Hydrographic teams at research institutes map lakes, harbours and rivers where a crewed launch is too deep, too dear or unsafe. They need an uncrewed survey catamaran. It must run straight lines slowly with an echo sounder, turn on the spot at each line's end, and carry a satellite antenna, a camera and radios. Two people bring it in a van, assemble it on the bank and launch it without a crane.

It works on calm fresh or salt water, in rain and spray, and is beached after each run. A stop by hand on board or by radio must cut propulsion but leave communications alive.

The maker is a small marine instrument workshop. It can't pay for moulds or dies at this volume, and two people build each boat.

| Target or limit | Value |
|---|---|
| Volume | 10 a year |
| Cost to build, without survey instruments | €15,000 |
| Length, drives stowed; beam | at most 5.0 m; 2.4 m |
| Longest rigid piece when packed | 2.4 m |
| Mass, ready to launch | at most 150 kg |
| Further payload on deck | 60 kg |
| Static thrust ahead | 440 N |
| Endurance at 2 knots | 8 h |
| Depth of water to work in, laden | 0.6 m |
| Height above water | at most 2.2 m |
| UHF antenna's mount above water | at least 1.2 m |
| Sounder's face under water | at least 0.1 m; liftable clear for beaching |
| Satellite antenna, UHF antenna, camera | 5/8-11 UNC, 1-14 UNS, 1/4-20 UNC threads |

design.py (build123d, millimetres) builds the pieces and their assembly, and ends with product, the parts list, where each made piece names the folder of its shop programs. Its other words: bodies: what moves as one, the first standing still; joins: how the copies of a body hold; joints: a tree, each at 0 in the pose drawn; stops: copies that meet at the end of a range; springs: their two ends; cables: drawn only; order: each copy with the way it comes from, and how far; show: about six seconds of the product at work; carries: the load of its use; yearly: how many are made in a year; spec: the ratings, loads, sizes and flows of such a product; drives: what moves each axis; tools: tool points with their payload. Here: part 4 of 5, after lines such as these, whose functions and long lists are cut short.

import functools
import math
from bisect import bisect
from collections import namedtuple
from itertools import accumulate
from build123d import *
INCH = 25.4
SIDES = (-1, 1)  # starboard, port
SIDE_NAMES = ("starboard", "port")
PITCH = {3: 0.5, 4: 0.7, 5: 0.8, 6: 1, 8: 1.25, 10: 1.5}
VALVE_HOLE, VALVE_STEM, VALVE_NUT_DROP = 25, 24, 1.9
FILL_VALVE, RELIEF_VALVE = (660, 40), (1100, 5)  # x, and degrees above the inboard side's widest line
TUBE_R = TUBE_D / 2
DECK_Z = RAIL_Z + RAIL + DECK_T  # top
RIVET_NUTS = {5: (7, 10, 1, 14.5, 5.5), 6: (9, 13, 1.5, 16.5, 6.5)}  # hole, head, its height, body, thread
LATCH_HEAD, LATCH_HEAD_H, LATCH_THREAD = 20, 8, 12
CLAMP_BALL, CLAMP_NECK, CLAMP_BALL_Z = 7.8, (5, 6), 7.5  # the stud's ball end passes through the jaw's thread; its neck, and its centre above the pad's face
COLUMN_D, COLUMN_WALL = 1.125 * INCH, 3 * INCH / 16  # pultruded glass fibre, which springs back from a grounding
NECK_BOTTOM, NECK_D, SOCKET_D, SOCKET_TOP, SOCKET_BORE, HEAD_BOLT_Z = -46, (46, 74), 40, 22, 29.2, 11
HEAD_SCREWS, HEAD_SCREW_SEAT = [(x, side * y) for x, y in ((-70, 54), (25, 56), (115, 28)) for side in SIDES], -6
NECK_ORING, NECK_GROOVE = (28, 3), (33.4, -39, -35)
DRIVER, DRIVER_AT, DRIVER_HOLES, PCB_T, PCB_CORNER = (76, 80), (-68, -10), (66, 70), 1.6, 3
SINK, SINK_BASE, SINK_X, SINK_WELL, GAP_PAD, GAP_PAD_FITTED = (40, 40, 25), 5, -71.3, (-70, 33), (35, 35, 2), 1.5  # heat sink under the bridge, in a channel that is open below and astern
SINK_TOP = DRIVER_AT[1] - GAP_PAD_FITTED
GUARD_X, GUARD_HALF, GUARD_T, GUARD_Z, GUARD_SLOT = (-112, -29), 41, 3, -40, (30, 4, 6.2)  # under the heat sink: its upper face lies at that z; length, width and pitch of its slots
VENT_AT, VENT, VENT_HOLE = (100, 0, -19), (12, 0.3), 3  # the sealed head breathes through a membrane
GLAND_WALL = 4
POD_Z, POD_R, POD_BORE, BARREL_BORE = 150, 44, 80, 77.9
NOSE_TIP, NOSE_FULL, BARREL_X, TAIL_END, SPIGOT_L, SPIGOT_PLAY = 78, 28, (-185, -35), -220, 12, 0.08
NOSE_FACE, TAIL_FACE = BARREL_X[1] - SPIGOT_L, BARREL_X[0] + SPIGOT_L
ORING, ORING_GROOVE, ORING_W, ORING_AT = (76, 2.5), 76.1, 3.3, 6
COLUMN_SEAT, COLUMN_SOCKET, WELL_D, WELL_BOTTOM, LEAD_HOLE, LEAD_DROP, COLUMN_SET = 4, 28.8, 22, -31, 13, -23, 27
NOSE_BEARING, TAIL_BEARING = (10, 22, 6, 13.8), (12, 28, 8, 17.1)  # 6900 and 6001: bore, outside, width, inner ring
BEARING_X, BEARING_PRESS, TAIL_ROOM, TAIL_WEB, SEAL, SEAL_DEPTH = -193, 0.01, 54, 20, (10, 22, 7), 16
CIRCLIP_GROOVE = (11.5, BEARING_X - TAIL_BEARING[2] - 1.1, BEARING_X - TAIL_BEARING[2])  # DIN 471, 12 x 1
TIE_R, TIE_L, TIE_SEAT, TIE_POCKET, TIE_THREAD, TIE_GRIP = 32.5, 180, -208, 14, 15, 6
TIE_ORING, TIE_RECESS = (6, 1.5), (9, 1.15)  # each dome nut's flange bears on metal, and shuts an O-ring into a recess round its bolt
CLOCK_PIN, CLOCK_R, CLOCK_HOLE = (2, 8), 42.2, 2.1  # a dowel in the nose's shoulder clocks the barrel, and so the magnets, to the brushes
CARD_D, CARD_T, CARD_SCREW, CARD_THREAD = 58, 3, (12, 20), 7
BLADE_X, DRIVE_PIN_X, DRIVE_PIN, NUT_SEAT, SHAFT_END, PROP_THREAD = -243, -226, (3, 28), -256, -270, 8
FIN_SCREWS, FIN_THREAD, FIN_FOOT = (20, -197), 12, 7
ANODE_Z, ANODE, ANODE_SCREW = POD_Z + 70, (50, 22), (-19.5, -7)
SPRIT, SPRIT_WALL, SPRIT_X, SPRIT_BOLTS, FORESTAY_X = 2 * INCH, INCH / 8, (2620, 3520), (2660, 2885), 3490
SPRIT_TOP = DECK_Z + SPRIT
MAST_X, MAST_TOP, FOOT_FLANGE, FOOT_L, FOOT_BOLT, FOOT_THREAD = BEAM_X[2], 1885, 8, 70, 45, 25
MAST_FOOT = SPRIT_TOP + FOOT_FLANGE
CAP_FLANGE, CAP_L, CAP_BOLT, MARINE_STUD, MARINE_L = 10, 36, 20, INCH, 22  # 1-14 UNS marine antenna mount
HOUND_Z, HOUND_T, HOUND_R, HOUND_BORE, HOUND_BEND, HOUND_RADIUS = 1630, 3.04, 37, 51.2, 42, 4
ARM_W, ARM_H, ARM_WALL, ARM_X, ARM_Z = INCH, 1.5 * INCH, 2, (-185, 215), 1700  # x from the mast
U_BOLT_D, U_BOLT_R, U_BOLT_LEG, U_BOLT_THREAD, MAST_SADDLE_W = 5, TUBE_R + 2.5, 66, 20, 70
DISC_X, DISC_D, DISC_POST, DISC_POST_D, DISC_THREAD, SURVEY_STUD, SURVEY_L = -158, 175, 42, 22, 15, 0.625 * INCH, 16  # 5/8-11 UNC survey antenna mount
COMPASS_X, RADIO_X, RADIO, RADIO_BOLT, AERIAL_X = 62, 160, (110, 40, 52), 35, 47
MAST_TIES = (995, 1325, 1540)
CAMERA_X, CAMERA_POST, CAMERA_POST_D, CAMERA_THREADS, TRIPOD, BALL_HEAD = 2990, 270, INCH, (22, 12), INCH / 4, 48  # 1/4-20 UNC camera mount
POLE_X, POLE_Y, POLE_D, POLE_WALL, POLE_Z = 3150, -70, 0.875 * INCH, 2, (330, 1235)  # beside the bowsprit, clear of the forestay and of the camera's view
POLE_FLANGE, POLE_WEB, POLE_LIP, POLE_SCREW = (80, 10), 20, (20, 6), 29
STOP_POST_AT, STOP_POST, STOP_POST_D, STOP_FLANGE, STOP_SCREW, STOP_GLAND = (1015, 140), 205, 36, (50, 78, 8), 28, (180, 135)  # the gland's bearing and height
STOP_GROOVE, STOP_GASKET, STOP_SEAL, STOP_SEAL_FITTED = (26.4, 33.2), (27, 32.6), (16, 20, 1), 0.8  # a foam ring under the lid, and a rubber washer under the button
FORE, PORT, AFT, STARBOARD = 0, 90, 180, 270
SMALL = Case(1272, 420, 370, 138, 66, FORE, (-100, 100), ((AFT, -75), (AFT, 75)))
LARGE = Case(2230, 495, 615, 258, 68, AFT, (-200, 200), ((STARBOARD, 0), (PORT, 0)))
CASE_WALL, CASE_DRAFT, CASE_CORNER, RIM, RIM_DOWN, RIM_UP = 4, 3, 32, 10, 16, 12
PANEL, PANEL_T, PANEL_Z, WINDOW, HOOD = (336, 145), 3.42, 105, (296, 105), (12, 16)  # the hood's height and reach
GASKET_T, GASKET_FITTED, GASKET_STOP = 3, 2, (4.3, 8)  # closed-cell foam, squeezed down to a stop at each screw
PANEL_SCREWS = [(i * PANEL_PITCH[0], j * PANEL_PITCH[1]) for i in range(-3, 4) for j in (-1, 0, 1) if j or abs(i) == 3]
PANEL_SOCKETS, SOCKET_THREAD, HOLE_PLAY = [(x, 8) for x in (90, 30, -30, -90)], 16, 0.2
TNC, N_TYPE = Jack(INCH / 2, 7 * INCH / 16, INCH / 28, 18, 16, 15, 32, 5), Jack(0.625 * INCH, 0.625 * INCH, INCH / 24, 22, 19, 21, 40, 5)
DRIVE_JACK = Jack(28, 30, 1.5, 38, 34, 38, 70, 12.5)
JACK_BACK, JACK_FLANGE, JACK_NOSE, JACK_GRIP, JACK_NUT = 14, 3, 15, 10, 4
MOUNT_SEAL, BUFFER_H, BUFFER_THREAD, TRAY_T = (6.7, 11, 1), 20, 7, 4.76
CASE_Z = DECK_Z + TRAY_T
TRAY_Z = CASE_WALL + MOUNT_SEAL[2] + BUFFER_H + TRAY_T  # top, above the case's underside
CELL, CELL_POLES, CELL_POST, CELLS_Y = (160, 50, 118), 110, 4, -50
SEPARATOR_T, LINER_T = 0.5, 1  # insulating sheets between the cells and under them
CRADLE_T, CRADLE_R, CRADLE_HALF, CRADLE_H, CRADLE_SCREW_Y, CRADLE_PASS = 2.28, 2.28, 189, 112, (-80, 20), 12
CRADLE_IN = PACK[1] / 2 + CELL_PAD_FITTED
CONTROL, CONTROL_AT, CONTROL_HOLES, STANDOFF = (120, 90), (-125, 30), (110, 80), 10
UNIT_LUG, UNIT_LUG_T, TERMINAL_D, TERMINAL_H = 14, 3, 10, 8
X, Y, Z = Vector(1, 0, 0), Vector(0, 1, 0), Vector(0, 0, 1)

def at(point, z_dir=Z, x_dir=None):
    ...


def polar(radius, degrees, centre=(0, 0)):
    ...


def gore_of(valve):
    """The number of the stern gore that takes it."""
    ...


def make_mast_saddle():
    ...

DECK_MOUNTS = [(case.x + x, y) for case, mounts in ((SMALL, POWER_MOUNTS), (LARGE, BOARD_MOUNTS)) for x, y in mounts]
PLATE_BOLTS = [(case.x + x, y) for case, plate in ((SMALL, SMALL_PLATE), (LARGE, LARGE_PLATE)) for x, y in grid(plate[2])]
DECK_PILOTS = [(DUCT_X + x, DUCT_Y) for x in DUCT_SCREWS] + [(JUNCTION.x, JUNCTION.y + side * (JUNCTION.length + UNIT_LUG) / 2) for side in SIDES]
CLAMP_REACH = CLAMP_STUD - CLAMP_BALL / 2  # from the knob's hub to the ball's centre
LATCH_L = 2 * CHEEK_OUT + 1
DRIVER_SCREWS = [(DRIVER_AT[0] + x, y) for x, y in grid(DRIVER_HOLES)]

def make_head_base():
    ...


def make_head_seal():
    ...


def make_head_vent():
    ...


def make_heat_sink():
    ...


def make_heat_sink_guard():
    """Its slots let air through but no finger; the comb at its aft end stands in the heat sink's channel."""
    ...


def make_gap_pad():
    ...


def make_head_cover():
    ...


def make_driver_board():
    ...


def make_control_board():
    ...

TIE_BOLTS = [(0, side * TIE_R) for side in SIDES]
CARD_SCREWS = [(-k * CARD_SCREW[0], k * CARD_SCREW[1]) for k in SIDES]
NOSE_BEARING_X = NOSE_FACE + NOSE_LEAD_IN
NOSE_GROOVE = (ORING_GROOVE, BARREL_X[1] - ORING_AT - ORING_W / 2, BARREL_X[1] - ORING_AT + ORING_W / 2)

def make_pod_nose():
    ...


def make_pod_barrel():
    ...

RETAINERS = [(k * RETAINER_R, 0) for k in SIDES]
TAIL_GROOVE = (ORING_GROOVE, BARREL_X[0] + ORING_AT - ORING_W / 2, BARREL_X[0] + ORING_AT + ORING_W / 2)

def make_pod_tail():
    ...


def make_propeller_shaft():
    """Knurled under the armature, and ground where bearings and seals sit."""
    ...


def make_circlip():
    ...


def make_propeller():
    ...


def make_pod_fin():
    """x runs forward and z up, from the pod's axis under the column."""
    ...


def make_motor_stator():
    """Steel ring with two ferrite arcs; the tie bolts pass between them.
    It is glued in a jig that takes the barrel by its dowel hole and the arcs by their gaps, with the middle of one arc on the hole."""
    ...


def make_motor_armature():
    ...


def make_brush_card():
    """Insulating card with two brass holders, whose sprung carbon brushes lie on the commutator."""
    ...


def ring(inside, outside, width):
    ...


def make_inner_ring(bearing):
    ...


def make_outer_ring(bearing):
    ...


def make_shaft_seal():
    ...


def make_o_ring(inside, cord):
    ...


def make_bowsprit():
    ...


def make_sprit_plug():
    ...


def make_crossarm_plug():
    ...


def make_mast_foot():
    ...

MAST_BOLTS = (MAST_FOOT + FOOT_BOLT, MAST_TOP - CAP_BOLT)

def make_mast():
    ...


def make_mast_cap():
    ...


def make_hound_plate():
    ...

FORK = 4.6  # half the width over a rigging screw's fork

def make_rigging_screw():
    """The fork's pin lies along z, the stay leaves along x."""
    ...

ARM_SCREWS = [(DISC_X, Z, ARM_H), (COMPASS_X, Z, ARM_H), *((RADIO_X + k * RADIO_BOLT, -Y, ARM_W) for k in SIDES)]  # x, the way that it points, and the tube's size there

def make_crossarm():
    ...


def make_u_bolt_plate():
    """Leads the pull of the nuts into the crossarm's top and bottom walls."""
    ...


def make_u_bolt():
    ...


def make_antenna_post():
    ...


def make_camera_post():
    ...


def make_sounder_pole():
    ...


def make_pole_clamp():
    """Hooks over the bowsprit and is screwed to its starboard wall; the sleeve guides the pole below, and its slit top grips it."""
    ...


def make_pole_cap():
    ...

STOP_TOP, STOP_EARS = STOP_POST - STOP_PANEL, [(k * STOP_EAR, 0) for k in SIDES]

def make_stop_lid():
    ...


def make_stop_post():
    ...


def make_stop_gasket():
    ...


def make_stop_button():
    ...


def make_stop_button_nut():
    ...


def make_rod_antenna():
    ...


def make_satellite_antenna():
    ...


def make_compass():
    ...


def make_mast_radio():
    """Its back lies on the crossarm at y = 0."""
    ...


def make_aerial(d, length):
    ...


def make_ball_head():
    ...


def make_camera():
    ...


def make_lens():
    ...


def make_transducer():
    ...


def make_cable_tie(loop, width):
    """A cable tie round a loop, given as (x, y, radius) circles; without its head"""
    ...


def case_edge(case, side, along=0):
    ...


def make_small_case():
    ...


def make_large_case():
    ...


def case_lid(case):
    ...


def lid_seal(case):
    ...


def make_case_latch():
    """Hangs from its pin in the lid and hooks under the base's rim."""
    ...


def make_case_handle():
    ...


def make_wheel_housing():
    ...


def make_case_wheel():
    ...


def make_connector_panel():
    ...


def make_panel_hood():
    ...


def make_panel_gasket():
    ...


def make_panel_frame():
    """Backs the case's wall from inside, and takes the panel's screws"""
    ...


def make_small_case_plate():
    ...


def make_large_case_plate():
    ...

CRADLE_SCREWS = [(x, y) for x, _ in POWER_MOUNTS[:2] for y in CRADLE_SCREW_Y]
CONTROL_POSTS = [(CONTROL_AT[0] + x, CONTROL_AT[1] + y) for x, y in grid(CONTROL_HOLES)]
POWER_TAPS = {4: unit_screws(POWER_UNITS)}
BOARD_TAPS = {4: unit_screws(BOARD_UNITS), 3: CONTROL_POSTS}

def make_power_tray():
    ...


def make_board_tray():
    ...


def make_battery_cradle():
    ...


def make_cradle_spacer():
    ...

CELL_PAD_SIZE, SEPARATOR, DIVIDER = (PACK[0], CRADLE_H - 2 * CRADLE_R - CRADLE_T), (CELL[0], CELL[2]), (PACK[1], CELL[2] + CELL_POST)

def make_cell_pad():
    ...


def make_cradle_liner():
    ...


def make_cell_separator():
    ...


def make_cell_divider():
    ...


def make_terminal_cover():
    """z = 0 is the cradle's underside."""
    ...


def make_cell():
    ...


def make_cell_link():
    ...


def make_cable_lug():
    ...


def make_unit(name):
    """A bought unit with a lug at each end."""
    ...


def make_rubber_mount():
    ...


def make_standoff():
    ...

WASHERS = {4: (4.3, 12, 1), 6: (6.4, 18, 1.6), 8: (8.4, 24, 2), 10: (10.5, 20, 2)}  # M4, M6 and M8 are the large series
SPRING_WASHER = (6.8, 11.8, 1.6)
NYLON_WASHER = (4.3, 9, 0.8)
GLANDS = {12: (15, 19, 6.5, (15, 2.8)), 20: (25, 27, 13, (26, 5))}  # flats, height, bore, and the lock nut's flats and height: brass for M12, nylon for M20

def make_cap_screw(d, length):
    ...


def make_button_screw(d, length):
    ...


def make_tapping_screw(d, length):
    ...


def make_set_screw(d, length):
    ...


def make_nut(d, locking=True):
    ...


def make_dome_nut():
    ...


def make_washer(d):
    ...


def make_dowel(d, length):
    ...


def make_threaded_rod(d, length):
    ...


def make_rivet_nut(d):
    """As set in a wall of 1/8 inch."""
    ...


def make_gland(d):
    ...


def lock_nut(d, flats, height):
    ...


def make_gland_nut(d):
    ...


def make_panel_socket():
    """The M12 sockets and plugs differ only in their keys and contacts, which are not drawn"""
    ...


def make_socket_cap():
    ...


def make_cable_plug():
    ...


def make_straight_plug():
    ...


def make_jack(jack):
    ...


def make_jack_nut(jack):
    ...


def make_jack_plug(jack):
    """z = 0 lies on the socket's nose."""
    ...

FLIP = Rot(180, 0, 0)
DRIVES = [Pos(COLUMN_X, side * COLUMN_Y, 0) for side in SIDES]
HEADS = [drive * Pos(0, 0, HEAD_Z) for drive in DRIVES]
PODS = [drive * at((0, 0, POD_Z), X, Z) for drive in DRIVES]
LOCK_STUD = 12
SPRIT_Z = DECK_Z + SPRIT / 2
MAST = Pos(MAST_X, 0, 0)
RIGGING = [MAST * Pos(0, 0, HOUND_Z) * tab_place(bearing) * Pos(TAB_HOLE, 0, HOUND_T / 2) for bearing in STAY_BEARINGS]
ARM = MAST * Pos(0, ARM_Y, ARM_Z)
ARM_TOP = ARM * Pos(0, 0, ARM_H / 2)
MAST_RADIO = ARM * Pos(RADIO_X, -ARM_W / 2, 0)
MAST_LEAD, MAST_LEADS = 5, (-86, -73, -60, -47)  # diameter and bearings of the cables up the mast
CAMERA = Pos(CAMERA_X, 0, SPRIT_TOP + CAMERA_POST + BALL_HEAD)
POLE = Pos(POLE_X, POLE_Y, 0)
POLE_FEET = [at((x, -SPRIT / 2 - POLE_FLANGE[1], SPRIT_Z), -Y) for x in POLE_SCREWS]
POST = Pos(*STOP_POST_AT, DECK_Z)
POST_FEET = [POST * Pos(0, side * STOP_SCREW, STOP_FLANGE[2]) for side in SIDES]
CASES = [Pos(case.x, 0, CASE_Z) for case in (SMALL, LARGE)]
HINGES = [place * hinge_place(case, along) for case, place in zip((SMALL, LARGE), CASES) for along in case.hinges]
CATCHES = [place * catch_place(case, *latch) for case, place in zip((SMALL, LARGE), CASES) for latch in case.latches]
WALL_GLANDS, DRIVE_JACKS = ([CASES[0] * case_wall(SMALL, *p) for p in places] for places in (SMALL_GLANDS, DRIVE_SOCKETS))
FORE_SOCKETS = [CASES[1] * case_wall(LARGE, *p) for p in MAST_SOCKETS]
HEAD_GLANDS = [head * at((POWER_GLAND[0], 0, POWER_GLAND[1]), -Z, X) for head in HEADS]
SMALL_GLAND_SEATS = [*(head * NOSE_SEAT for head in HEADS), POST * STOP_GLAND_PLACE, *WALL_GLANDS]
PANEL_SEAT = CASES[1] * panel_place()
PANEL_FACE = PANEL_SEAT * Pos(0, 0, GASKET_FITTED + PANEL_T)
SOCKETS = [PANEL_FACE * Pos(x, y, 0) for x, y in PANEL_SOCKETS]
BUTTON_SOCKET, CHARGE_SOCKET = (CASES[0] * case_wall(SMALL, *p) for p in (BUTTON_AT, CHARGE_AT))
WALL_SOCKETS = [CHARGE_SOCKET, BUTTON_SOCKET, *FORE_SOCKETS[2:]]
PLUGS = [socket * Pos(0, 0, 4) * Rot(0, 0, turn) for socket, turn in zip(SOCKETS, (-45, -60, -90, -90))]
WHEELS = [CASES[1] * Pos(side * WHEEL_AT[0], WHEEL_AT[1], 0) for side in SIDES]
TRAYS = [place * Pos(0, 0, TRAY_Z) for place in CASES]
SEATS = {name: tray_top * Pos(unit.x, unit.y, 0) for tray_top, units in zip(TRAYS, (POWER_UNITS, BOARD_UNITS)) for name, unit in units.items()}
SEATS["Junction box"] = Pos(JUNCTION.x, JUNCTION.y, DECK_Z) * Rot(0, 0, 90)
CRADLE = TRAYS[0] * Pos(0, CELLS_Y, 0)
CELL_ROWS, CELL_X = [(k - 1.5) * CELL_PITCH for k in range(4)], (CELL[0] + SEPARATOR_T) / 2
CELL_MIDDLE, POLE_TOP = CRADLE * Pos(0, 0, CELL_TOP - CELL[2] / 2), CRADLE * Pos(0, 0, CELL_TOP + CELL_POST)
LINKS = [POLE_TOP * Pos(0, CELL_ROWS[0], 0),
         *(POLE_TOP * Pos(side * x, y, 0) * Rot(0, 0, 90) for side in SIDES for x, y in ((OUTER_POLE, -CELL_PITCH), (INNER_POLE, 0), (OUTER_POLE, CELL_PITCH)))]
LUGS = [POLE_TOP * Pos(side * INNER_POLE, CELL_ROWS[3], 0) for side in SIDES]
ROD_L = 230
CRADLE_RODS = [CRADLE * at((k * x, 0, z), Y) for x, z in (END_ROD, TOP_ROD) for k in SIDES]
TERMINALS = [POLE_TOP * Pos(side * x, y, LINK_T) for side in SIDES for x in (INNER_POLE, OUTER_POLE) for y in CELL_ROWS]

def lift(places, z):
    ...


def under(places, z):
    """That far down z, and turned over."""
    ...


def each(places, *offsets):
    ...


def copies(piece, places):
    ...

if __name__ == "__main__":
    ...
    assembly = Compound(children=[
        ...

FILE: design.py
        *copies(make_head_base(), HEADS),  # Head base
        *copies(make_head_cover(), HEADS),  # Head cover
        *copies(make_head_seal(), HEADS),  # Head seal
        *copies(make_o_ring(*NECK_ORING), lift(HEADS, sum(NECK_GROOVE[1:]) / 2)),  # Neck O-ring
        *copies(make_head_vent(), each(HEADS, Pos(VENT_AT))),  # Head vent
        *copies(make_cap_screw(5, 50), each(HEADS, at((0, -SOCKET_D / 2, HEAD_BOLT_Z), -Y))),  # Head bolt
        *copies(make_nut(5), each(HEADS, at((0, SOCKET_D / 2, HEAD_BOLT_Z), Y))),  # Head nut
        *copies(ring(*NYLON_WASHER), each(HEADS, *(Pos(*p, HEAD_SCREW_SEAT) * FLIP for p in HEAD_SCREWS))),  # Head screw seal
        *copies(make_tapping_screw(3.5, 16), each(HEADS, *(Pos(*p, HEAD_SCREW_SEAT - NYLON_WASHER[2]) * FLIP for p in HEAD_SCREWS))),  # Head cover screw
        *copies(make_heat_sink(), each(HEADS, Pos(SINK_X, 0, SINK_TOP))),  # Heat sink
        *copies(make_gap_pad(), each(HEADS, Pos(SINK_X, 0, SINK_TOP))),  # Gap pad
        *copies(make_heat_sink_guard(), lift(HEADS, GUARD_Z)),  # Heat sink guard
        *copies(make_tapping_screw(2.9, 9.5), each(HEADS, *(Pos(*p, GUARD_Z - GUARD_T) * FLIP for p in DRIVER_SCREWS))),  # Guard screw
        *copies(make_driver_board(), each(HEADS, Pos(DRIVER_AT[0], 0, DRIVER_AT[1]))),  # Driver board
        *copies(make_tapping_screw(2.9, 9.5), each(HEADS, *(Pos(*p, DRIVER_AT[1] + PCB_T) for p in DRIVER_SCREWS))),  # Driver board screw
        *copies(make_gland(12), SMALL_GLAND_SEATS),  # Signal gland
        *copies(make_gland_nut(12), under(SMALL_GLAND_SEATS, GLAND_WALL)),  # Signal gland nut
        *copies(make_gland(20), HEAD_GLANDS),  # Cable gland
        *copies(make_gland_nut(20), under(HEAD_GLANDS, GLAND_WALL)),  # Cable gland nut

        *copies(make_pod_nose(), PODS),  # Pod nose
        *copies(make_pod_barrel(), PODS),  # Pod barrel
        *copies(make_pod_tail(), PODS),  # Pod tail
        *copies(make_o_ring(*ORING), each(PODS, *(Pos(0, 0, (start + end) / 2) for _, start, end in (NOSE_GROOVE, TAIL_GROOVE)))),  # Pod O-ring
        *copies(make_set_screw(6, 30), each(PODS, Pos(COLUMN_SET, 0, -COLUMN_D / 2 - 30) * FLIP)),  # Column set screw
        *copies(make_motor_stator(), PODS),  # Motor stator
        *copies(make_motor_armature(), PODS),  # Motor armature
        *copies(make_brush_card(), lift(PODS, NOSE_FACE)),  # Brush card
        *copies(make_cap_screw(3, 8), each(PODS, *(Pos(*p, NOSE_FACE - CARD_T) * FLIP for p in CARD_SCREWS))),  # Brush card screw
        *copies(make_propeller_shaft(), PODS),  # Propeller shaft
        *copies(make_inner_ring(NOSE_BEARING), lift(PODS, NOSE_BEARING_X)),  # Nose bearing inner ring
        *copies(make_outer_ring(NOSE_BEARING), lift(PODS, NOSE_BEARING_X)),  # Nose bearing outer ring
        *copies(make_inner_ring(TAIL_BEARING), lift(PODS, BEARING_X - TAIL_BEARING[2])),  # Tail bearing inner ring
        *copies(make_outer_ring(TAIL_BEARING), lift(PODS, BEARING_X - TAIL_BEARING[2])),  # Tail bearing outer ring
        *copies(make_washer(4), each(PODS, *(Pos(*p, BEARING_X) for p in RETAINERS))),  # Bearing washer
        *copies(make_button_screw(4, 8), each(PODS, *(Pos(*p, BEARING_X + WASHERS[4][2]) for p in RETAINERS))),  # Bearing screw
        *copies(make_circlip(), lift(PODS, CIRCLIP_GROOVE[1])),  # Shaft circlip
        *copies(make_shaft_seal(), each(PODS, *(Pos(0, 0, TAIL_END + SEAL_DEPTH - k * SEAL[2]) * FLIP for k in (0, 1)))),  # Shaft seal
        *copies(make_dowel(*CLOCK_PIN), each(PODS, Pos(CLOCK_R, 0, BARREL_X[1] - CLOCK_PIN[1] / 2))),  # Barrel dowel
        *copies(make_o_ring(*TIE_ORING), each(PODS, *(Pos(*p, TIE_SEAT + TIE_RECESS[1] / 2) for p in TIE_BOLTS))),  # Tie bolt seal
        *copies(make_threaded_rod(5, TIE_L), each(PODS, *(Pos(*p, TIE_SEAT - TIE_GRIP) * FLIP for p in TIE_BOLTS))),  # Tie bolt
        *copies(make_dome_nut(), each(PODS, *(Pos(*p, TIE_SEAT) * FLIP for p in TIE_BOLTS))),  # Tie bolt nut
        *copies(make_pod_fin(), lift(DRIVES, POD_Z)),  # Pod fin
        *copies(make_button_screw(5, 16), each(DRIVES, *(Pos(x, 0, POD_Z - POD_R - FIN_FOOT) * FLIP for x in FIN_SCREWS))),  # Fin screw
        *copies(make_dowel(*DRIVE_PIN), each(PODS, at((0, -DRIVE_PIN[1] / 2, DRIVE_PIN_X), Y))),  # Drive pin
        *copies(make_propeller(), PODS),  # Propeller
        *copies(make_washer(PROP_THREAD), under(PODS, -NUT_SEAT)),  # Propeller washer
        *copies(make_nut(PROP_THREAD), under(PODS, WASHERS[PROP_THREAD][2] - NUT_SEAT)),  # Propeller nut

        Pos(0, 0, SPRIT_Z) * make_bowsprit(),  # Bowsprit-1
        *copies(make_sprit_plug(), [at((x, 0, SPRIT_Z), X * way, Y) for x, way in zip(SPRIT_X, SIDES)]),  # Bowsprit plug
        *copies(make_cap_screw(8, 20), [Pos(x, 0, DECK_Z + SPRIT_WALL) for x in SPRIT_BOLTS]),  # Bowsprit bolt
        Pos(FORESTAY_X, 0, SPRIT_TOP - SPRIT_WALL) * FLIP * make_nut(8),  # Forestay nut-1
        MAST * Pos(0, 0, MAST_FOOT) * make_mast_foot(),  # Mast foot-1
        MAST * Pos(0, 0, SPRIT_TOP - SPRIT_WALL) * FLIP * make_cap_screw(10, 25),  # Mast foot screw-1
        MAST * make_mast(),  # Mast-1
        MAST * Pos(0, 0, HOUND_Z) * make_hound_plate(),  # Hound plate-1
        MAST * Pos(0, 0, MAST_TOP) * make_mast_cap(),  # Mast cap-1
        *copies(make_cap_screw(6, 60), [MAST * at((-TUBE_R, 0, z), -X) for z in MAST_BOLTS]),  # Mast bolt
        *copies(make_nut(6), [MAST * at((TUBE_R, 0, z), X) for z in MAST_BOLTS]),  # Mast nut
        *copies(make_rigging_screw(), RIGGING),  # Rigging screw
        *copies(make_cap_screw(6, 20), under(RIGGING, FORK)),  # Rigging bolt
        *copies(make_nut(6), lift(RIGGING, FORK)),  # Rigging nut
        *copies(make_cable_tie([(0, 0, TUBE_R), *((*polar(TUBE_R + MAST_LEAD / 2 + 0.5, a), MAST_LEAD / 2) for a in MAST_LEADS)], 7.6), [MAST * Pos(0, 0, z) for z in MAST_TIES]),  # Mast cable tie
        MAST * Pos(0, 0, MAST_TOP + CAP_FLANGE) * make_rod_antenna(),  # Rod antenna-1
        MAST * Pos(0, 0, ARM_Z) * Rot(0, 0, 180) * make_mast_saddle(),  # Mast saddle-1
        ARM * make_crossarm(),  # Crossarm-1
        *copies(make_crossarm_plug(), [ARM * at((x, 0, 0), X * way, Y) for x, way in zip(ARM_X, SIDES)]),  # Crossarm plug
        MAST * Pos(0, 0, ARM_Z) * make_u_bolt(),  # U-bolt-1
        ARM * at((0, -ARM_W / 2, 0), -Y, X) * make_u_bolt_plate(),  # U-bolt plate-1
        *copies(make_nut(5), [ARM * at((k * U_BOLT_R, -ARM_W / 2 - HOUND_T, 0), -Y) for k in SIDES]),  # U-bolt nut
        ARM_TOP * Pos(DISC_X, 0, 0) * make_antenna_post(),  # Antenna post-1
        ARM_TOP * Pos(DISC_X, 0, DISC_POST) * make_satellite_antenna(),  # Satellite antenna-1
        ARM_TOP * Pos(COMPASS_X, 0, 0) * make_compass(),  # Compass-1
        *copies(make_cap_screw(6, 12), [ARM * at(X * x + points * (width / 2 - ARM_WALL), -points) for x, points, width in ARM_SCREWS]),  # Crossarm screw
        MAST_RADIO * make_mast_radio(),  # Mast radio-1
        MAST_RADIO * Pos(-AERIAL_X, -RADIO[1] / 2, RADIO[2] / 2) * make_aerial(9, 95),  # Short aerial-1
        MAST_RADIO * Pos(AERIAL_X, -RADIO[1] / 2, RADIO[2] / 2) * make_aerial(14, 142),  # Long aerial-1
        Pos(CAMERA_X, 0, SPRIT_TOP) * make_camera_post(),  # Camera post-1
        Pos(CAMERA_X, 0, SPRIT_TOP - SPRIT_WALL) * FLIP * make_cap_screw(8, 20),  # Camera post bolt-1
        CAMERA * Pos(0, 0, -BALL_HEAD) * make_ball_head(),  # Ball head-1
        CAMERA * Pos(-8, 0, 0) * make_camera(),  # Camera-1
        CAMERA * at((70, 0, 22), X) * make_lens(),  # Lens-1
        POLE * Pos(0, 0, SPRIT_TOP) * make_pole_clamp(),  # Pole clamp-1
        *copies(make_rivet_nut(6), lift(POLE_FEET, -POLE_FLANGE[1])),  # Bowsprit rivet nut
        *copies(make_washer(6), POLE_FEET + POST_FEET),  # Flange washer
        *copies(make_button_screw(6, 30), lift(POLE_FEET, WASHERS[6][2])),  # Pole clamp screw
        POLE * make_sounder_pole(),  # Sounder pole-1
        POLE * Pos(0, 0, POLE_Z[1]) * make_pole_cap(),  # Pole cap-1
        POLE * Pos(0, 0, POLE_Z[0]) * make_transducer(),  # Transducer-1
        POST * make_stop_post(),  # Stop post-1
        *copies(make_button_screw(6, 25), lift(POST_FEET, WASHERS[6][2])),  # Stop post screw
        POST * Pos(0, 0, STOP_TOP - GASKET_FITTED) * make_stop_gasket(),  # Stop gasket-1
        POST * Pos(0, 0, STOP_TOP) * make_stop_lid(),  # Stop lid-1
        *copies(make_tapping_screw(3.5, 13), [POST * Pos(*p, STOP_POST) for p in STOP_EARS]),  # Stop lid screw
        POST * Pos(0, 0, STOP_POST) * ring(*STOP_SEAL),  # Emergency stop seal-1
        POST * Pos(0, 0, STOP_POST + STOP_SEAL_FITTED) * make_stop_button(),  # Emergency stop button-1
        POST * Pos(0, 0, STOP_TOP) * FLIP * make_stop_button_nut(),  # Emergency stop nut-1
        SEATS["Junction box"] * make_unit("Junction box"),  # Junction box-1
        *copies(make_tapping_screw(3.9, 13), [Pos(*p, DECK_Z + UNIT_LUG_T) for p in DECK_PILOTS[-2:]]),  # Junction box screw

        CASES[0] * make_small_case(),  # Small case-1
        CASES[0] * case_lid(SMALL),  # Small lid-1
        CASES[0] * lid_seal(SMALL),  # Small lid seal-1
        CASES[1] * make_large_case(),  # Large case-1
        CASES[1] * case_lid(LARGE),  # Large lid-1
        CASES[1] * lid_seal(LARGE),  # Large lid seal-1
        *copies(make_dowel(5, 70), each(HINGES, at((0, -35, 0), Y))),  # Lid hinge pin
        *copies(make_case_latch(), CATCHES[:2]),  # Small case latch
        *copies(make_case_latch(), CATCHES[2:]),  # Case latch
        *copies(make_dowel(4, 55), each(CATCHES, at((0, -27.5, 0), Y))),  # Case latch pin
        CASES[1] * case_edge(LARGE, STARBOARD) * make_case_handle(),  # Case handle-1
        *copies(make_wheel_housing(), WHEELS),  # Case corner
        *copies(make_case_wheel(), each(WHEELS, at((0, -8, 30), X))),  # Case wheel
        PANEL_SEAT * Pos(0, 0, -CASE_WALL - TRAY_T) * make_panel_frame(),  # Panel frame-1
        PANEL_SEAT * make_panel_gasket(),  # Panel gasket-1
        *copies(ring(*GASKET_STOP, GASKET_FITTED), [PANEL_SEAT * Pos(*p, 0) for p in PANEL_SCREWS]),  # Gasket stop
        PANEL_FACE * Pos(0, 0, -PANEL_T) * make_connector_panel(),  # Connector panel-1
        PANEL_FACE * Pos(0, (PANEL[1] + HOOD[0]) / 2, HOOD[1] / 2) * make_panel_hood(),  # Panel hood-1
        *copies(make_button_screw(4, 16), [PANEL_FACE * Pos(*p, 0) for p in PANEL_SCREWS]),  # Panel screw
        SOCKETS[0] * make_panel_socket(),  # Panel socket-1
        SOCKETS[1] * make_panel_socket(),  # Port socket-1
        SOCKETS[2] * make_panel_socket(),  # Stop socket-1
        SOCKETS[3] * make_panel_socket(),  # Supply socket-1
        CHARGE_SOCKET * make_panel_socket(),  # Charge socket-1
        BUTTON_SOCKET * make_panel_socket(),  # Button socket-1
        FORE_SOCKETS[2] * make_panel_socket(),  # Compass socket-1
        *copies(make_panel_socket(), FORE_SOCKETS[3:5]),  # Network socket
        FORE_SOCKETS[5] * make_panel_socket(),  # Transducer socket-1
        *copies(lock_nut(SOCKET_THREAD, 22, 5), under(SOCKETS, PANEL_T) + under(WALL_SOCKETS, CASE_WALL)),  # Panel socket nut
        CHARGE_SOCKET * Pos(0, 0, 4) * make_socket_cap(),  # Charge socket cap-1
        PLUGS[0] * make_cable_plug(),  # Cable plug-1
        PLUGS[1] * make_cable_plug(),  # Port plug-1
        PLUGS[2] * make_cable_plug(),  # Stop plug-1
        PLUGS[3] * make_cable_plug(),  # Supply plug-1
        BUTTON_SOCKET * Pos(0, 0, 4) * make_straight_plug(),  # Button plug-1
        FORE_SOCKETS[2] * Pos(0, 0, 4) * make_straight_plug(),  # Compass plug-1
        *copies(make_straight_plug(), lift(FORE_SOCKETS[3:5], 4)),  # Network plug
        FORE_SOCKETS[5] * Pos(0, 0, 4) * make_straight_plug(),  # Transducer plug-1
        *copies(make_jack(DRIVE_JACK), DRIVE_JACKS),  # Drive socket
        *copies(make_jack_nut(DRIVE_JACK), under(DRIVE_JACKS, CASE_WALL)),  # Drive socket nut
        *copies(make_jack_plug(DRIVE_JACK), lift(DRIVE_JACKS, JACK_NOSE)),  # Drive plug
        FORE_SOCKETS[0] * make_jack(TNC),  # Satellite socket-1
        FORE_SOCKETS[0] * Pos(0, 0, -CASE_WALL) * FLIP * make_jack_nut(TNC),  # Satellite socket nut-1
        FORE_SOCKETS[0] * Pos(0, 0, JACK_NOSE) * make_jack_plug(TNC),  # Satellite plug-1
        FORE_SOCKETS[1] * make_jack(N_TYPE),  # Antenna socket-1
        FORE_SOCKETS[1] * Pos(0, 0, -CASE_WALL) * FLIP * make_jack_nut(N_TYPE),  # Antenna socket nut-1
        FORE_SOCKETS[1] * Pos(0, 0, JACK_NOSE) * make_jack_plug(N_TYPE),  # Antenna plug-1
        Pos(SMALL.x, 0, DECK_Z) * make_small_case_plate(),  # Small case plate-1
        Pos(LARGE.x, 0, DECK_Z) * make_large_case_plate(),  # Large case plate-1
        *copies(make_cap_screw(6, 20), [Pos(*p, CASE_Z) for p in PLATE_BOLTS]),  # Case plate bolt
        *copies(ring(*MOUNT_SEAL), [Pos(*p, CASE_Z + CASE_WALL) for p in DECK_MOUNTS]),  # Mount seal
        *copies(make_rubber_mount(), [Pos(*p, CASE_Z + CASE_WALL + MOUNT_SEAL[2]) for p in DECK_MOUNTS]),  # Rubber mount
        *copies(make_button_screw(6, 16), [Pos(*p, DECK_Z) * FLIP for p in DECK_MOUNTS]),  # Mount screw

        TRAYS[0] * Pos(0, 0, -TRAY_T) * make_power_tray(),  # Power tray-1
        TRAYS[1] * Pos(0, 0, -TRAY_T) * make_board_tray(),  # Board tray-1
        *copies(make_button_screw(6, 10), [Pos(*p, CASE_Z + TRAY_Z) for p in DECK_MOUNTS]),  # Tray screw
        CRADLE * make_battery_cradle(),  # Battery cradle-1
        *copies(make_button_screw(6, 16), [TRAYS[0] * Pos(*p, CRADLE_T) for p in CRADLE_SCREWS]),  # Cradle screw
        *copies(make_nut(6), under([TRAYS[0] * Pos(*p, 0) for p in CRADLE_SCREWS], TRAY_T)),  # Cradle screw nut
        *copies(make_cell_pad(), [CRADLE * at((0, side * CRADLE_IN, CRADLE_H - CELL_PAD_SIZE[1] / 2), -Y * side, X) for side in SIDES]),  # Cell pad
        CRADLE * Pos(0, 0, CRADLE_T) * make_cradle_liner(),  # Cradle liner-1
        *copies(make_cell(), [CRADLE * Pos(side * CELL_X, y, CRADLE_T + LINER_T) for side in SIDES for y in CELL_ROWS]),  # Cell
        *copies(make_cell_separator(), [CELL_MIDDLE * at((side * CELL_X, y + CELL[1] / 2, 0), Y, X) for side in SIDES for y in CELL_ROWS[:3]]),  # Cell separator
        CELL_MIDDLE * at((-SEPARATOR_T / 2, 0, CELL_POST / 2), X, Y) * make_cell_divider(),  # Cell divider-1

        CRADLE * make_terminal_cover(),  # Terminal cover-1
        *copies(make_cradle_spacer(), CRADLE_RODS),  # Cradle spacer
        *copies(make_threaded_rod(6, ROD_L), lift(CRADLE_RODS, ROD_L / 2)),  # Cradle rod
        *copies(make_nut(6), each(CRADLE_RODS, Pos(0, 0, CRADLE_IN + CRADLE_T), FLIP * Pos(0, 0, CRADLE_IN + CRADLE_T))),  # Cradle nut
        *copies(make_cell_link(), LINKS),  # Cell link
        *copies(make_cable_lug(), LUGS),  # Cable lug
        *copies(ring(*SPRING_WASHER), TERMINALS),  # Terminal washer
        *copies(make_button_screw(6, 12), lift(TERMINALS, SPRING_WASHER[2])),  # Terminal screw
        SEATS["Isolator"] * make_unit("Isolator"),  # Isolator-1
        SEATS["Contactor"] * make_unit("Contactor"),  # Contactor-1
        SEATS["Battery manager"] * make_unit("Battery manager"),  # Battery manager-1
        SEATS["Main fuse"] * make_unit("Main fuse"),  # Main fuse-1
        SEATS["Fuse block"] * make_unit("Fuse block"),  # Fuse block-1
        SEATS["Computer"] * make_unit("Computer"),  # Computer-1
        SEATS["Echo sounder"] * make_unit("Echo sounder"),  # Echo sounder-1
        SEATS["Inertial unit"] * make_unit("Inertial unit"),  # Inertial unit-1
        SEATS["Satellite receiver"] * make_unit("Satellite receiver"),  # Satellite receiver-1
        SEATS["Telemetry radio"] * make_unit("Telemetry radio"),  # Telemetry radio-1
        SEATS["Converter 12 V"] * make_unit("Converter 12 V"),  # Converter 12 V-1
        SEATS["Converter 5 V"] * make_unit("Converter 5 V"),  # Converter 5 V-1
        *copies(make_button_screw(4, 8), [top * Pos(*p, UNIT_LUG_T) for top, taps in zip(TRAYS, (POWER_TAPS, BOARD_TAPS)) for p in taps[4]]),  # Unit screw
        *copies(make_standoff(), [TRAYS[1] * Pos(*p, 0) for p in CONTROL_POSTS]),  # Standoff
        TRAYS[1] * Pos(*CONTROL_AT, STANDOFF) * make_control_board(),  # Control board-1
        *copies(make_button_screw(3, 6), [TRAYS[1] * Pos(*p, STANDOFF + PCB_T) for p in CONTROL_POSTS]),  # Control board screw
    ])


# ======== The product

def made(material, finish, *names, **more):
    return {name: {"folder": name.lower().replace(" ", "_").replace("-", "_"), "material": material, "finish": finish, **more} for name in names}


def standard(size, *names, material="stainless steel 316", finish="stainless steel"):
    return {name: {"bought": size, "material": material, "finish": finish} for name in names}


def bought(name, material, finish, grams, *threads, **more):
    return {"bought": name, "material": material, "finish": finish, "grams": grams, **({"threads": list(threads)} if threads else {}), **more}


def thread(male, d, pitch, start, end):
    start, end = ([0, 0, p] if isinstance(p, (int, float)) else list(p) for p in (start, end))
    return {"male": male, "d": d, "pitch": pitch, "from": start, "to": end}


def m12(socket, plug, code, shape="straight"):
    """An M12 socket and its plug, to IEC 61076-2; plugs of another code don't go in."""
    return {socket: bought(f"circular connector M12 {code}, panel, front mount, IP67", "brass", "nickel", 21, thread(True, SOCKET_THREAD, 1.5, 0, -15), thread(False, 12, 1, 4, -5)),
            **({plug: bought(f"circular cable plug M12 {code}, {shape}, IP67", "PA6", "dark grey plastic", 25, thread(True, 12, 1, 0, -8))} if plug else {})}


def jack_set(name, jack, kind, material, finish, grams):
    return {f"{name} socket": bought(f"bulkhead socket {kind}", material, finish, grams, thread(True, jack.wall, jack.pitch, 0, -JACK_BACK), thread(True, jack.nose, jack.pitch, JACK_NOSE, JACK_FLANGE)),
            f"{name} socket nut": bought(f"nut of a bulkhead socket {kind}", material, finish, round(grams / 8), thread(False, jack.wall, jack.pitch, 0, JACK_NUT)),
            f"{name} plug": bought(f"cable plug {kind}", material, finish, grams, thread(False, jack.nose, jack.pitch, -JACK_GRIP, 0))}


def rivet_thread(d):
    *_, body, length = RIVET_NUTS[d]
    return thread(False, d, PITCH[d], length - body, -body)


ALU, SHEET_ALU, STEEL, STAINLESS, POM = "aluminium 6061-T6", "aluminium 5052-H32", "mild steel S235", "stainless steel 316", "acetal (POM)"
BEARING_STEEL = "bearing steel 100Cr6"
SILVER, BLACK, WHITE, YELLOW = "anodised aluminium", "black anodised", "white plastic", "#f6c400 plastic"
MOTOR = "permanent-magnet DC motor kit 24 V 600 W, 3.3 N m at 1500 rpm, with brush card"
SMALL_LID, LARGE_LID = "lid of protector case 440 x 390 x 205, with seal", "lid of protector case 515 x 635 x 325, with seal"
LARGE_CASE = "protector case 515 x 635 x 325, IP67, base with vent valve, handle and wheels"
STOP_BUTTON = "emergency stop button 16 mm, 30 mm head, twist release, 2 NC, IP67"

STERN_GORES, BOW_GORES = [f"Stern gore {letter}" for letter in "ABCDE"], [f"Bow gore {letter}" for letter in "ABCDEF"]  # from aft; the gores with the valves lie on each side of stern gore E

PIECES = {
    **made("fabric", "#f4f4f2 plastic", *STERN_GORES, "Starboard fill gore", "Port fill gore", "Starboard relief gore", "Port relief gore", "Middle gore", *BOW_GORES),  # polyester, coated with PVC on both sides, so it is cut by knife
    **made("fabric", "#1b1a22 plastic", "Hull sleeve", "Aft fabric deck", "Fore fabric deck"),  # polyester, coated with polyurethane and free of PVC, so that it may be laser-cut
    **made("rubber EPDM", "black rubber", "Chafe pad", "Aft pad", "Tee pad"),
    **made("foam", "black rubber", "Cell pad", "Panel gasket", "Stop gasket"),  # closed-cell EPDM
    **made("PP V0", "black plastic", "Cradle liner", "Cell separator", "Cell divider"),
    **made("PC V0", "clear", "Terminal cover"),
    **made("ABS", YELLOW, "Panel hood"),
    **made("PA12", "black plastic", "Bow cap", "Skeg base", "Depth collar", "Propeller", "Heat sink guard"),
    **made("PA12", WHITE, "Stern cap", "Pod fin"),
    **made("PA12", "white paint", "Bow cone", "Stern cone", "Head base", "Head cover", "Stop post", "Stop lid"),
    **made("PA12", "light grey plastic", "Pole clamp"),
    **made("PP", "black plastic", "Skeg"),
    **made("PVC", "grey plastic", "Pole cap"),
    **made(POM, "black plastic", "Saddle", "Mast saddle", "Column bush", "Cradle spacer"),
    **made("plywood", "#85818f paint", "Deck plate"),
    **made("plywood", "#3c161a paint", "Motor board"),
    **made("teak", "teak", "Cable duct"),
    **made(ALU, SILVER, "Tube plug", "Tee run", "Tee branch", "Aft beam", "Crossbeam", "Transom sleeve", "Bowsprit", "Mast foot", "Mast", "Mast cap",
           "Crossarm", "Antenna post", "Camera post", "Sounder pole"),
    **made(ALU, BLACK, "Side tube", "Rail", "Bracket pad", "Bracket jaw", "Swivel block"),
    **made(SHEET_ALU, BLACK, "Clamp pad", set=True),  # this alloy bears the swaging
    **made(ALU, "white paint", "Pod tail"),
    **made(STEEL, "white paint", "Pod barrel"),  # it carries the magnets' flux
    **made(ALU, "white paint", "Pod nose", threads=[thread(False, 5, 0.8, (*p, NOSE_FACE), (*p, NOSE_FACE + TIE_THREAD)) for p in TIE_BOLTS]),
    **made(SHEET_ALU, BLACK, "Bracket cheek", "Connector panel", "Aft pad plate"),
    **made(SHEET_ALU, SILVER, "Hound plate", "U-bolt plate", "Hanger plate"),
    **made(SHEET_ALU, BLACK, "Small case plate", "Large case plate"),
    **made(SHEET_ALU, "aluminium", "Power tray", "Board tray", "Battery cradle", "Panel frame"),
    **made(STAINLESS, "stainless steel", "Pivot pin", "Propeller shaft", "U-bolt"),
    **made(STAINLESS, "stainless steel", "Latch pin", threads=[thread(True, 6, 1, LATCH_L, LATCH_L + LATCH_THREAD)]),
    **made(STAINLESS, "stainless steel", "Latch knob", threads=[thread(False, 6, 1, 0, LATCH_THREAD)]),
    **made("stainless steel 304", "stainless steel", "Latch spring"),
    **made("copper", "tin", "Cell link"),
    **made("FR4", "green", "Driver board", "Control board"),

    # screws without a lock nut or spring washer are set with thread locker, which is not listed as a join
    **standard("ISO4017 M8x70", "Tee bolt"),
    **standard("ISO4017 M8x130", "Motor board bolt"),
    **standard("ISO4017 M8x140", "Hanger bolt"),
    **standard("ISO4762 M3x8", "Brush card screw"),
    **standard("ISO4762 M5x20", "Anode screw"),
    **standard("ISO4762 M5x50", "Head bolt"),
    **standard("ISO4762 M6x12", "Crossarm screw"),
    **standard("ISO4762 M6x20", "Rigging bolt", "Case plate bolt"),
    **standard("ISO4762 M6x50", "Skeg bolt"),
    **standard("ISO4762 M6x60", "Mast bolt"),
    **standard("ISO4762 M6x70", "Transom bolt"),
    **standard("ISO4762 M8x20", "Bowsprit bolt", "Camera post bolt"),
    **standard("ISO4762 M8x75", "Rail bolt"),
    **standard("ISO4762 M8x80", "Cheek bolt"),
    **standard("ISO4762 M10x25", "Mast foot screw"),
    **standard("ISO7380 M3x6", "Control board screw"),
    **standard("ISO7380 M4x8", "Unit screw", "Bearing screw", "Anode tag screw"),
    **standard("ISO7380 M5x16", "Fin screw"),
    **standard("ISO7380 M6x10", "Tray screw"),
    **standard("ISO7380 M6x12", "Terminal screw"),
    **standard("ISO7380 M6x16", "Cradle screw", "Mount screw"),
    **standard("ISO7380 M6x25", "Stop post screw"),
    **standard("ISO7380 M6x30", "Pole clamp screw"),
    **standard("ISO10642 M5x30", "Deck screw"),
    **standard("ISO4026 M6x8", "Bush screw"),
    **standard("ISO4026 M6x30", "Column set screw"),
    **standard("ISO4026 M10x10", "Spring plug"),
    **standard("TAPPING 2.9x9.5", "Driver board screw", "Guard screw"),
    **standard("TAPPING 3.5x13", "Stop lid screw"),
    **standard("TAPPING 3.5x16", "Head cover screw"),
    **standard("TAPPING 3.9x13", "Junction box screw"),
    **standard("WOOD 4x40", "Duct screw"),
    **standard("ROD M5x180", "Tie bolt"),
    **standard("ROD M6x230", "Cradle rod"),
    **standard("ISO7040 M5", "Head nut", "U-bolt nut"),
    **standard("ISO7040 M6", "Skeg nut", "Transom nut", "Mast nut", "Rigging nut", "Cradle nut", "Cradle screw nut"),
    **standard("ISO7040 M8", "Tee bolt nut", "Saddle nut", "Hanger nut", "Cheek nut", "Forestay nut", "Propeller nut"),
    **standard("ISO7040 M10", "Pivot nut"),
    **standard("ISO4032 M6", "Collar nut"),
    **standard("ISO7089 M10", "Pivot washer"),
    **standard("ISO2338 2x8", "Barrel dowel"),
    **standard("ISO2338 3x28", "Drive pin"),
    **standard("ISO2338 4x55", "Case latch pin"),
    **standard("ISO2338 5x70", "Lid hinge pin"),
    **standard("ISO2338 6x16", "Swivel stop pin"),
    **standard("BEARING 6900", "Nose bearing inner ring", "Nose bearing outer ring", material=BEARING_STEEL, finish="steel"),  # balls and cages are not drawn
    **standard("BEARING 6001", "Tail bearing inner ring", "Tail bearing outer ring", material=BEARING_STEEL, finish="steel"),
    "Bearing washer": bought("large washer M4, 12 across, ISO 7093, stainless", STAINLESS, "stainless steel", 0.8),
    "Flange washer": bought("large washer M6, 18 across, ISO 7093, stainless", STAINLESS, "stainless steel", 2.8),
    **dict.fromkeys(("Motor board washer", "Saddle washer", "Propeller washer"), bought("large washer M8, 24 across, ISO 7093, stainless", STAINLESS, "stainless steel", 6.3)),
    "Terminal washer": bought("spring lock washer M6, DIN 127 B, stainless", STAINLESS, "stainless steel", 0.9),  # drawn pressed flat
    "Shaft circlip": bought("shaft circlip DIN 471 12 x 1, groove 11.5 x 1.1", "spring steel", "blackened steel", 0.5, flexible=True),
    "Rail rivet nut": bought("flat-head rivet nut M5, grip 3 to 5.5, stainless", STAINLESS, "stainless steel", 2.2, rivet_thread(5), set=True),
    "Bowsprit rivet nut": bought("flat-head rivet nut M6, grip 3 to 5.5, stainless", STAINLESS, "stainless steel", 4.7, rivet_thread(6), set=True),
    "Heat sink": bought("extruded heat sink 40 x 40 x 25, 8 fins", "aluminium", BLACK, 45),
    "Gap pad": bought("thermal gap pad 35 x 35 x 2, 5 W/m K", "silicone", "grey rubber", 7),
    "Tie bolt seal": {"bought": "ORING 6x1.5", "material": "rubber NBR"},
    "Tie bolt nut": bought("domed cap nut M5 with a smooth 11.8 flange, stainless A4", STAINLESS, "stainless steel", 3.2, thread(False, 5, 0.8, 0, TIE_GRIP + 1.5)),
    "Pod O-ring": {"bought": "ORING 76x2.5", "material": "rubber NBR"},
    "Neck O-ring": {"bought": "ORING 28x3", "material": "rubber EPDM"},
    "Head screw seal": {"bought": "NYLON M4"},
    "Head seal": bought("closed-cell silicone sponge strip 3 x 3, cut to length and joined to a ring", "foam", "grey rubber", 3),
    "Head vent": bought("self-adhesive membrane vent 12 mm on a polyester ring, IP67", "PET", WHITE, 0.05),
    "Column": bought("trolling motor shaft 1 1/8 inch, pultruded glass fibre, 1108 long, cross-drilled", "glass fibre", WHITE, 770),
    "Column potting": bought("polyurethane potting resin, 5 ml", "polyurethane", "black plastic", 6),
    "Anode tag": bought("ring terminal M4, tinned copper", "copper", "tin", 0.25),
    "Panel screw": bought("sealing button head screw M4 x 16 with an O-ring under its head, stainless A4", STAINLESS, "stainless steel", 2, thread(True, 4, 0.7, 0, -16)),
    "Gasket stop": bought("nylon spacer 4.3 x 8 x 2", "PA6", WHITE, 0.08),
    **{f"{name} tape": bought("PVC-coated seam tape 50 x 0.9, from the roll", "fabric", "#f4f4f2 plastic", grams) for name, grams in (("Stern", 410), ("Middle", 340), ("Bow", 290))},
    "Keel strip": bought("PVC-coated wear strip 70 x 0.9, from the roll", "fabric", "#d9dadb plastic", 310),
    "Shaft seal": bought("rotary shaft seal 10 x 22 x 7, type A, nbr", "rubber NBR", "black rubber", 4.6),
    "Pivot bush": bought("flanged plain bush 12 x 14 x 12, flange 20, plastic", "PA6", "dark grey plastic", 0.9),
    "Deck tee nut": bought("tee nut M6 x 12, stainless", STAINLESS, "stainless steel", 4.4, thread(False, 6, 1, -10.7, 1.3)),
    "Bowsprit tee nut": bought("tee nut M8 x 11, stainless", STAINLESS, "stainless steel", 6.1, thread(False, 8, 1.25, -9.5, 1.5)),
    "Short eye bolt": bought("eye bolt M8 x 20, stainless A4", STAINLESS, "stainless steel", 50, thread(True, 8, 1.25, 0, -20)),
    "Stay eye bolt": bought("eye bolt M8 x 70, stainless A4", STAINLESS, "stainless steel", 70, thread(True, 8, 1.25, 0, -70)),
    "Girth eye nut": bought("eye nut M8, stainless A4", STAINLESS, "stainless steel", 45, thread(False, 8, 1.25, 0, 8.5)),
    "Clamp screw": bought("star knob 50, DIN 6336, M10x40 stainless stud with a 7.8 ball end", STAINLESS, "black plastic", 65, thread(True, 10, 1.5, 0, CLAMP_NECK[1] - CLAMP_REACH)),
    "Collar screw": bought("low star knob 32, M6x30 stainless stud", STAINLESS, "black plastic", 15, thread(True, 6, 1, 0, -30)),
    "Swivel lock screw": bought("star knob 32, M6x12 stainless stud, DIN 6336", STAINLESS, "black plastic", 14, thread(True, 6, 1, 0, -LOCK_STUD)),
    "Rigging screw": bought("rigging screw M6, fork and swage for 3 mm wire, stainless A4", STAINLESS, "stainless steel", 70),
    "Bowsprit plug": bought("ribbed tube end plug for 2 inch square tube", "LDPE", "black plastic", 16),
    "Rail plug": bought("ribbed tube end plug for 1 1/2 inch square tube", "LDPE", "black plastic", 8),
    "Crossarm plug": bought("ribbed tube end plug for 1 x 1 1/2 inch rectangular tube", "LDPE", "light grey plastic", 6),
    "Duct cable tie": bought("cable tie 4.8 x 200, nylon, 220 N", "PA6", WHITE, 1.3, flexible=True),
    "Mast cable tie": bought("cable tie 7.6 x 300, nylon, 540 N", "PA6", WHITE, 3.8, flexible=True),
    "Anode": bought("zinc collar anode for a 1 1/8 inch shaft, clamping, with bonding lead", "zinc", "zinc", 175, thread(False, 5, 0.8, (ANODE_SCREW[0], 0.75, ANODE[1] / 2), (ANODE_SCREW[0], 15, ANODE[1] / 2))),
    "Fill valve": bought("inflatable boat valve with cap, 24 mm stem", POM, "light grey plastic", 28, thread(True, VALVE_STEM, 2, 0, -22)),
    "Relief valve": bought("inflatable boat relief valve 0.28 bar, 24 mm stem", POM, "light grey plastic", 28, thread(True, VALVE_STEM, 2, 0, -22)),
    "Valve nut": bought("back nut for a 24 mm boat valve", POM, "light grey plastic", 9, thread(False, VALVE_STEM, 2, 0, 12)),
    **dict.fromkeys(("Lashing patch", "Girth patch"), bought("D-ring on a 120 mm PVC patch", "PVC", WHITE, 55)),
    "Motor stator": bought(MOTOR, "steel and ferrite", "dark grey", 1050),
    "Motor armature": bought(MOTOR, "electrical steel and copper", "copper", 1550),
    "Brush card": bought("brush card with two sprung carbon brushes 8 x 10, 30 A", "bakelite", "#6b4a2b plastic", 45),
    "Signal gland": bought("long-thread cable gland M12 x 1.5 x 10 for cable to 6.5 mm, with sealing ring, nylon, IP68", "PA6", "light grey plastic", 4, thread(True, 12, 1.5, 0, -10)),
    "Signal gland nut": bought("hex lock nut M12x1.5, 15 across flats, 2.8 high, nickel-plated brass", "brass", "nickel", 1.5, thread(False, 12, 1.5, 0, GLANDS[12][3][1])),
    "Cable gland": bought("long-thread cable gland M20 x 1.5 x 10 for cable 7 to 13 mm, nylon, IP68", "PA6", "black plastic", 11, thread(True, 20, 1.5, 0, -10)),
    "Cable gland nut": bought("lock nut M20 x 1.5, nylon", "PA6", "black plastic", 1.8, thread(False, 20, 1.5, 0, 5)),
    **m12("Panel socket", "Cable plug", "A-coded, 5 pins, 4 A", "angled"),  # the starboard drive
    **m12("Port socket", "Port plug", "B-coded, 5 pins, 4 A", "angled"),
    **m12("Stop socket", "Stop plug", "D-coded, 4 pins, 4 A", "angled"),
    **m12("Supply socket", "Supply plug", "T-coded, 4 pins, 12 A", "angled"),
    **m12("Charge socket", None, "L-coded, 4 pins, 16 A"),
    **m12("Button socket", "Button plug", "K-coded, 5 pins, 12 A"),
    **m12("Compass socket", "Compass plug", "A-coded, 8 pins, 2 A"),
    **m12("Network socket", "Network plug", "X-coded, 8 pins, 0.5 A"),
    **m12("Transducer socket", "Transducer plug", "S-coded, 3 pins, 630 V"),
    **jack_set("Drive", DRIVE_JACK, "2 pins, 50 A, keyed, IP68", "PA6", "black plastic", 60),
    **jack_set("Satellite", TNC, "TNC, 50 ohm, IP67", "brass", "nickel", 18),
    **jack_set("Antenna", N_TYPE, "type N, 50 ohm, IP67", "brass", "nickel", 35),
    "Panel socket nut": bought("lock nut M16 x 1.5, nickel-plated brass", "brass", "nickel", 7, thread(False, SOCKET_THREAD, 1.5, 0, 5)),
    "Charge socket cap": bought("sealing cap for an M12 socket, IP67", "PA6", "black plastic", 3, thread(True, 12, 1, 0, -8)),
    "Rubber mount": bought("rubber buffer mount 20 x 20 M6, two tapped holes", "rubber NR", "black rubber", 17, thread(False, 6, 1, 0, BUFFER_THREAD), thread(False, 6, 1, BUFFER_H, BUFFER_H - BUFFER_THREAD)),
    "Mount seal": bought("bonded seal M6, 6.7 x 11 x 1, nitrile on stainless", STAINLESS, "stainless steel", 0.4),  # drawn as one ring
    "Standoff": bought("brass board spacer M3 x 10 with a 6 mm stud", "brass", "brass", 2.2, thread(True, 3, 0.5, 0, -6), thread(False, 3, 0.5, STANDOFF, STANDOFF - 6)),
    # each case is sold whole, and is listed by the parts that move; its vent valve is not drawn
    "Small case": bought("protector case 440 x 390 x 205, IP67, base with vent valve", "PP", YELLOW, 1750),
    "Small lid": bought(SMALL_LID, "PP", YELLOW, 1200),
    "Small lid seal": bought(SMALL_LID, "rubber EPDM", "black rubber", 25),
    "Large case": bought(LARGE_CASE, "PP", YELLOW, 4000),
    "Case handle": bought(LARGE_CASE, "PP", "#b86f10 plastic", 120),
    "Case corner": bought(LARGE_CASE, "PP", "black plastic", 90),
    "Case wheel": bought(LARGE_CASE, "TPU", "black rubber", 80),
    "Large lid": bought(LARGE_LID, "PP", YELLOW, 2000),
    "Large lid seal": bought(LARGE_LID, "rubber EPDM", "black rubber", 35),
    "Case latch": bought("latch of a protector case, 40 wide", "ABS", "#5a2414 plastic", 40),
    "Small case latch": bought("latch of a protector case, 40 wide", "ABS", YELLOW, 40),
    "Cell": bought("lithium iron phosphate cell 3.2 V 100 Ah, prismatic 160 x 50 x 118", "aluminium", "#1d4fa8 plastic", 1980,
                   *(thread(False, 6, 1, (k * CELL_POLES / 2, 0, CELL[2] + CELL_POST), (k * CELL_POLES / 2, 0, CELL[2] + CELL_POST - 10)) for k in SIDES)),
    "Cable lug": bought("crimp lug 16 mm2, M6, tinned copper", "copper", "tin", 10),
    "Isolator": bought("battery isolator switch 48 V 300 A, surface mount, with terminal cover", "PA6", "red plastic", 200),
    "Contactor": bought("sealed DC contactor 100 A, coil 24 V 3 W, with terminal covers", "PA6", "black plastic", 250),
    "Battery manager": bought("battery protection and management board 8S LiFePO4 100 A, with balancer and thermistor", "aluminium", "red paint", 250),
    "Main fuse": bought("bolt-down fuse 100 A 32 V in its covered holder", "PA6", "black plastic", 90),
    "Fuse block": bought("covered fuse block 32 V 150 A with return bar: two 40 A fuses, a 10 A and a 15 A fuse on their own feed, keyed sockets", "PA6", "black plastic", 260),
    "Junction box": bought("signal junction box with four keyed M8 sockets, two of 5 pins and two of 6, IP67", "PA6", "black plastic", 70),
    "Computer": bought("fanless embedded computer 12 V 25 W", "aluminium", "black paint", 1400),
    "Echo sounder": bought("survey echo sounder 200 kHz, 12 V 15 W", "aluminium", "#27496d paint", 1500),
    "Inertial unit": bought("inertial measurement unit 5 V 1 W", "aluminium", "orange paint", 75),
    "Satellite receiver": bought("RTK satellite receiver 12 V 3 W", "aluminium", "grey paint", 400),
    "Telemetry radio": bought("UHF telemetry modem 12 V 5 W, with serial port and kill channel", "aluminium", "grey paint", 180),
    "Converter 12 V": bought("isolated DC converter 24 V to 12 V, 100 W", "aluminium", "aluminium", 220),
    "Converter 5 V": bought("isolated DC converter 24 V to 5 V, 25 W", "aluminium", "aluminium", 160),
    "Emergency stop button": bought(STOP_BUTTON, "PA6", "red plastic", 16, thread(True, 16, 1, -0.5, -9.5)),
    "Emergency stop seal": bought("panel sealing washer 16 x 20 x 1", "rubber NBR", "black rubber", 0.15),
    "Emergency stop nut": bought("hexagon nut M16 x 1, 19 across flats", "brass", "nickel", 3.5, thread(False, 16, 1, 0, 4)),
    "Rod antenna": bought("marine UHF rod antenna 460 mm, 1-14 ferrule", "glass fibre", WHITE, 300, thread(False, MARINE_STUD, INCH / 14, 0, MARINE_L + 3)),
    "Satellite antenna": bought("survey GNSS antenna 175 mm, 5/8-11 mount", "ASA", WHITE, 480, thread(False, SURVEY_STUD, INCH / 11, 0, SURVEY_L + 3)),
    "Compass": bought("electronic compass 5 V 0.3 W, IP67", "ASA", WHITE, 60, thread(False, 6, 1, 0, 15)),
    "Mast radio": bought("outdoor wireless network radio 12 V 6 W, IP67", "aluminium", "light grey paint", 380,
                         *(thread(False, 6, 1, (k * RADIO_BOLT, 0, 0), (k * RADIO_BOLT, -13, 0)) for k in SIDES),
                         *(thread(False, 6, 0.7, (k * AERIAL_X, -RADIO[1] / 2, RADIO[2] / 2), (k * AERIAL_X, -RADIO[1] / 2, RADIO[2] / 2 - 10)) for k in SIDES)),
    "Short aerial": bought("screw-on aerial 5 GHz, 95 mm", "TPE", "#23262e plastic", 10, thread(True, 6, 0.7, 0, -8)),
    "Long aerial": bought("screw-on aerial 2.4 GHz, 142 mm", "TPE", "#23262e plastic", 22, thread(True, 6, 0.7, 0, -8)),
    "Ball head": bought("locking ball head, 1/4-20 studs", "aluminium", "black paint", 120, thread(True, TRIPOD, INCH / 20, 0, -9), thread(True, TRIPOD, INCH / 20, BALL_HEAD, BALL_HEAD + 6)),
    "Camera": bought("network camera 12 V 4 W, IP67, C mount", "aluminium", "#8d8f9c paint", 260, thread(False, TRIPOD, INCH / 20, (8, 0, 0), (8, 0, 8)), thread(False, INCH, INCH / 32, (78, 0, 22), (74, 0, 22))),
    "Lens": bought("C-mount lens 8 mm in a sealed tube", "aluminium", "black paint", 110, thread(True, INCH, INCH / 32, 0, -4)),
    "Transducer": bought("echo sounder transducer 200 kHz, 90 mm, with stem", "polyurethane", "black plastic", 650),
}


def named(name, *numbers):
    return [f"{name}-{n}" for n in numbers]


def first(name, count, skip=0):
    return named(name, *range(skip + 1, skip + count + 1))


def share(k, *names, count=1):
    """The copies that belong to side k: 0 starboard, 1 port."""
    return [copy for name in names for copy in first(name, count, k * count)]


def point(place, *offset):
    return [round(v, 3) for v in (place * Pos(*offset or (0, 0, 0))).position]


def way(place, axis=Z):
    return [round(v, 5) for v in (place * Pos(axis)).position - place.position]


def hull_gores(k):
    """The gores of side k, each end from its tip: stern, middle and bow."""
    stern = share(k, *STERN_GORES)
    for name, valve in (("fill", FILL_VALVE), ("relief", RELIEF_VALVE)):
        stern.insert(gore_of(valve), f"{SIDE_NAMES[k].capitalize()} {name} gore-1")
    return stern, share(k, "Middle gore", count=2), share(k, *BOW_GORES[::-1])


LATCH_NAMES = ("small case port latch", "small case starboard latch", "large case starboard latch", "large case port latch")
LID_NAMES, LATCHES = ("small lid", "large lid"), first("Small case latch", 2) + first("Case latch", 2)
BODIES = {"boat": ["Deck plate-1"], "sounder": ["Sounder pole-1", "Pole cap-1", "Transducer-1"],
          "small lid": ["Small lid-1", "Small lid seal-1", *share(0, "Case latch pin", count=2)], "large lid": ["Large lid-1", "Large lid seal-1", *share(1, "Case latch pin", count=2)],
          **{name: [latch] for name, latch in zip(LATCH_NAMES, LATCHES)}}
JOINTS, STOPS, JOINS, SPRINGS, MOTORS = [], [], [], [], []
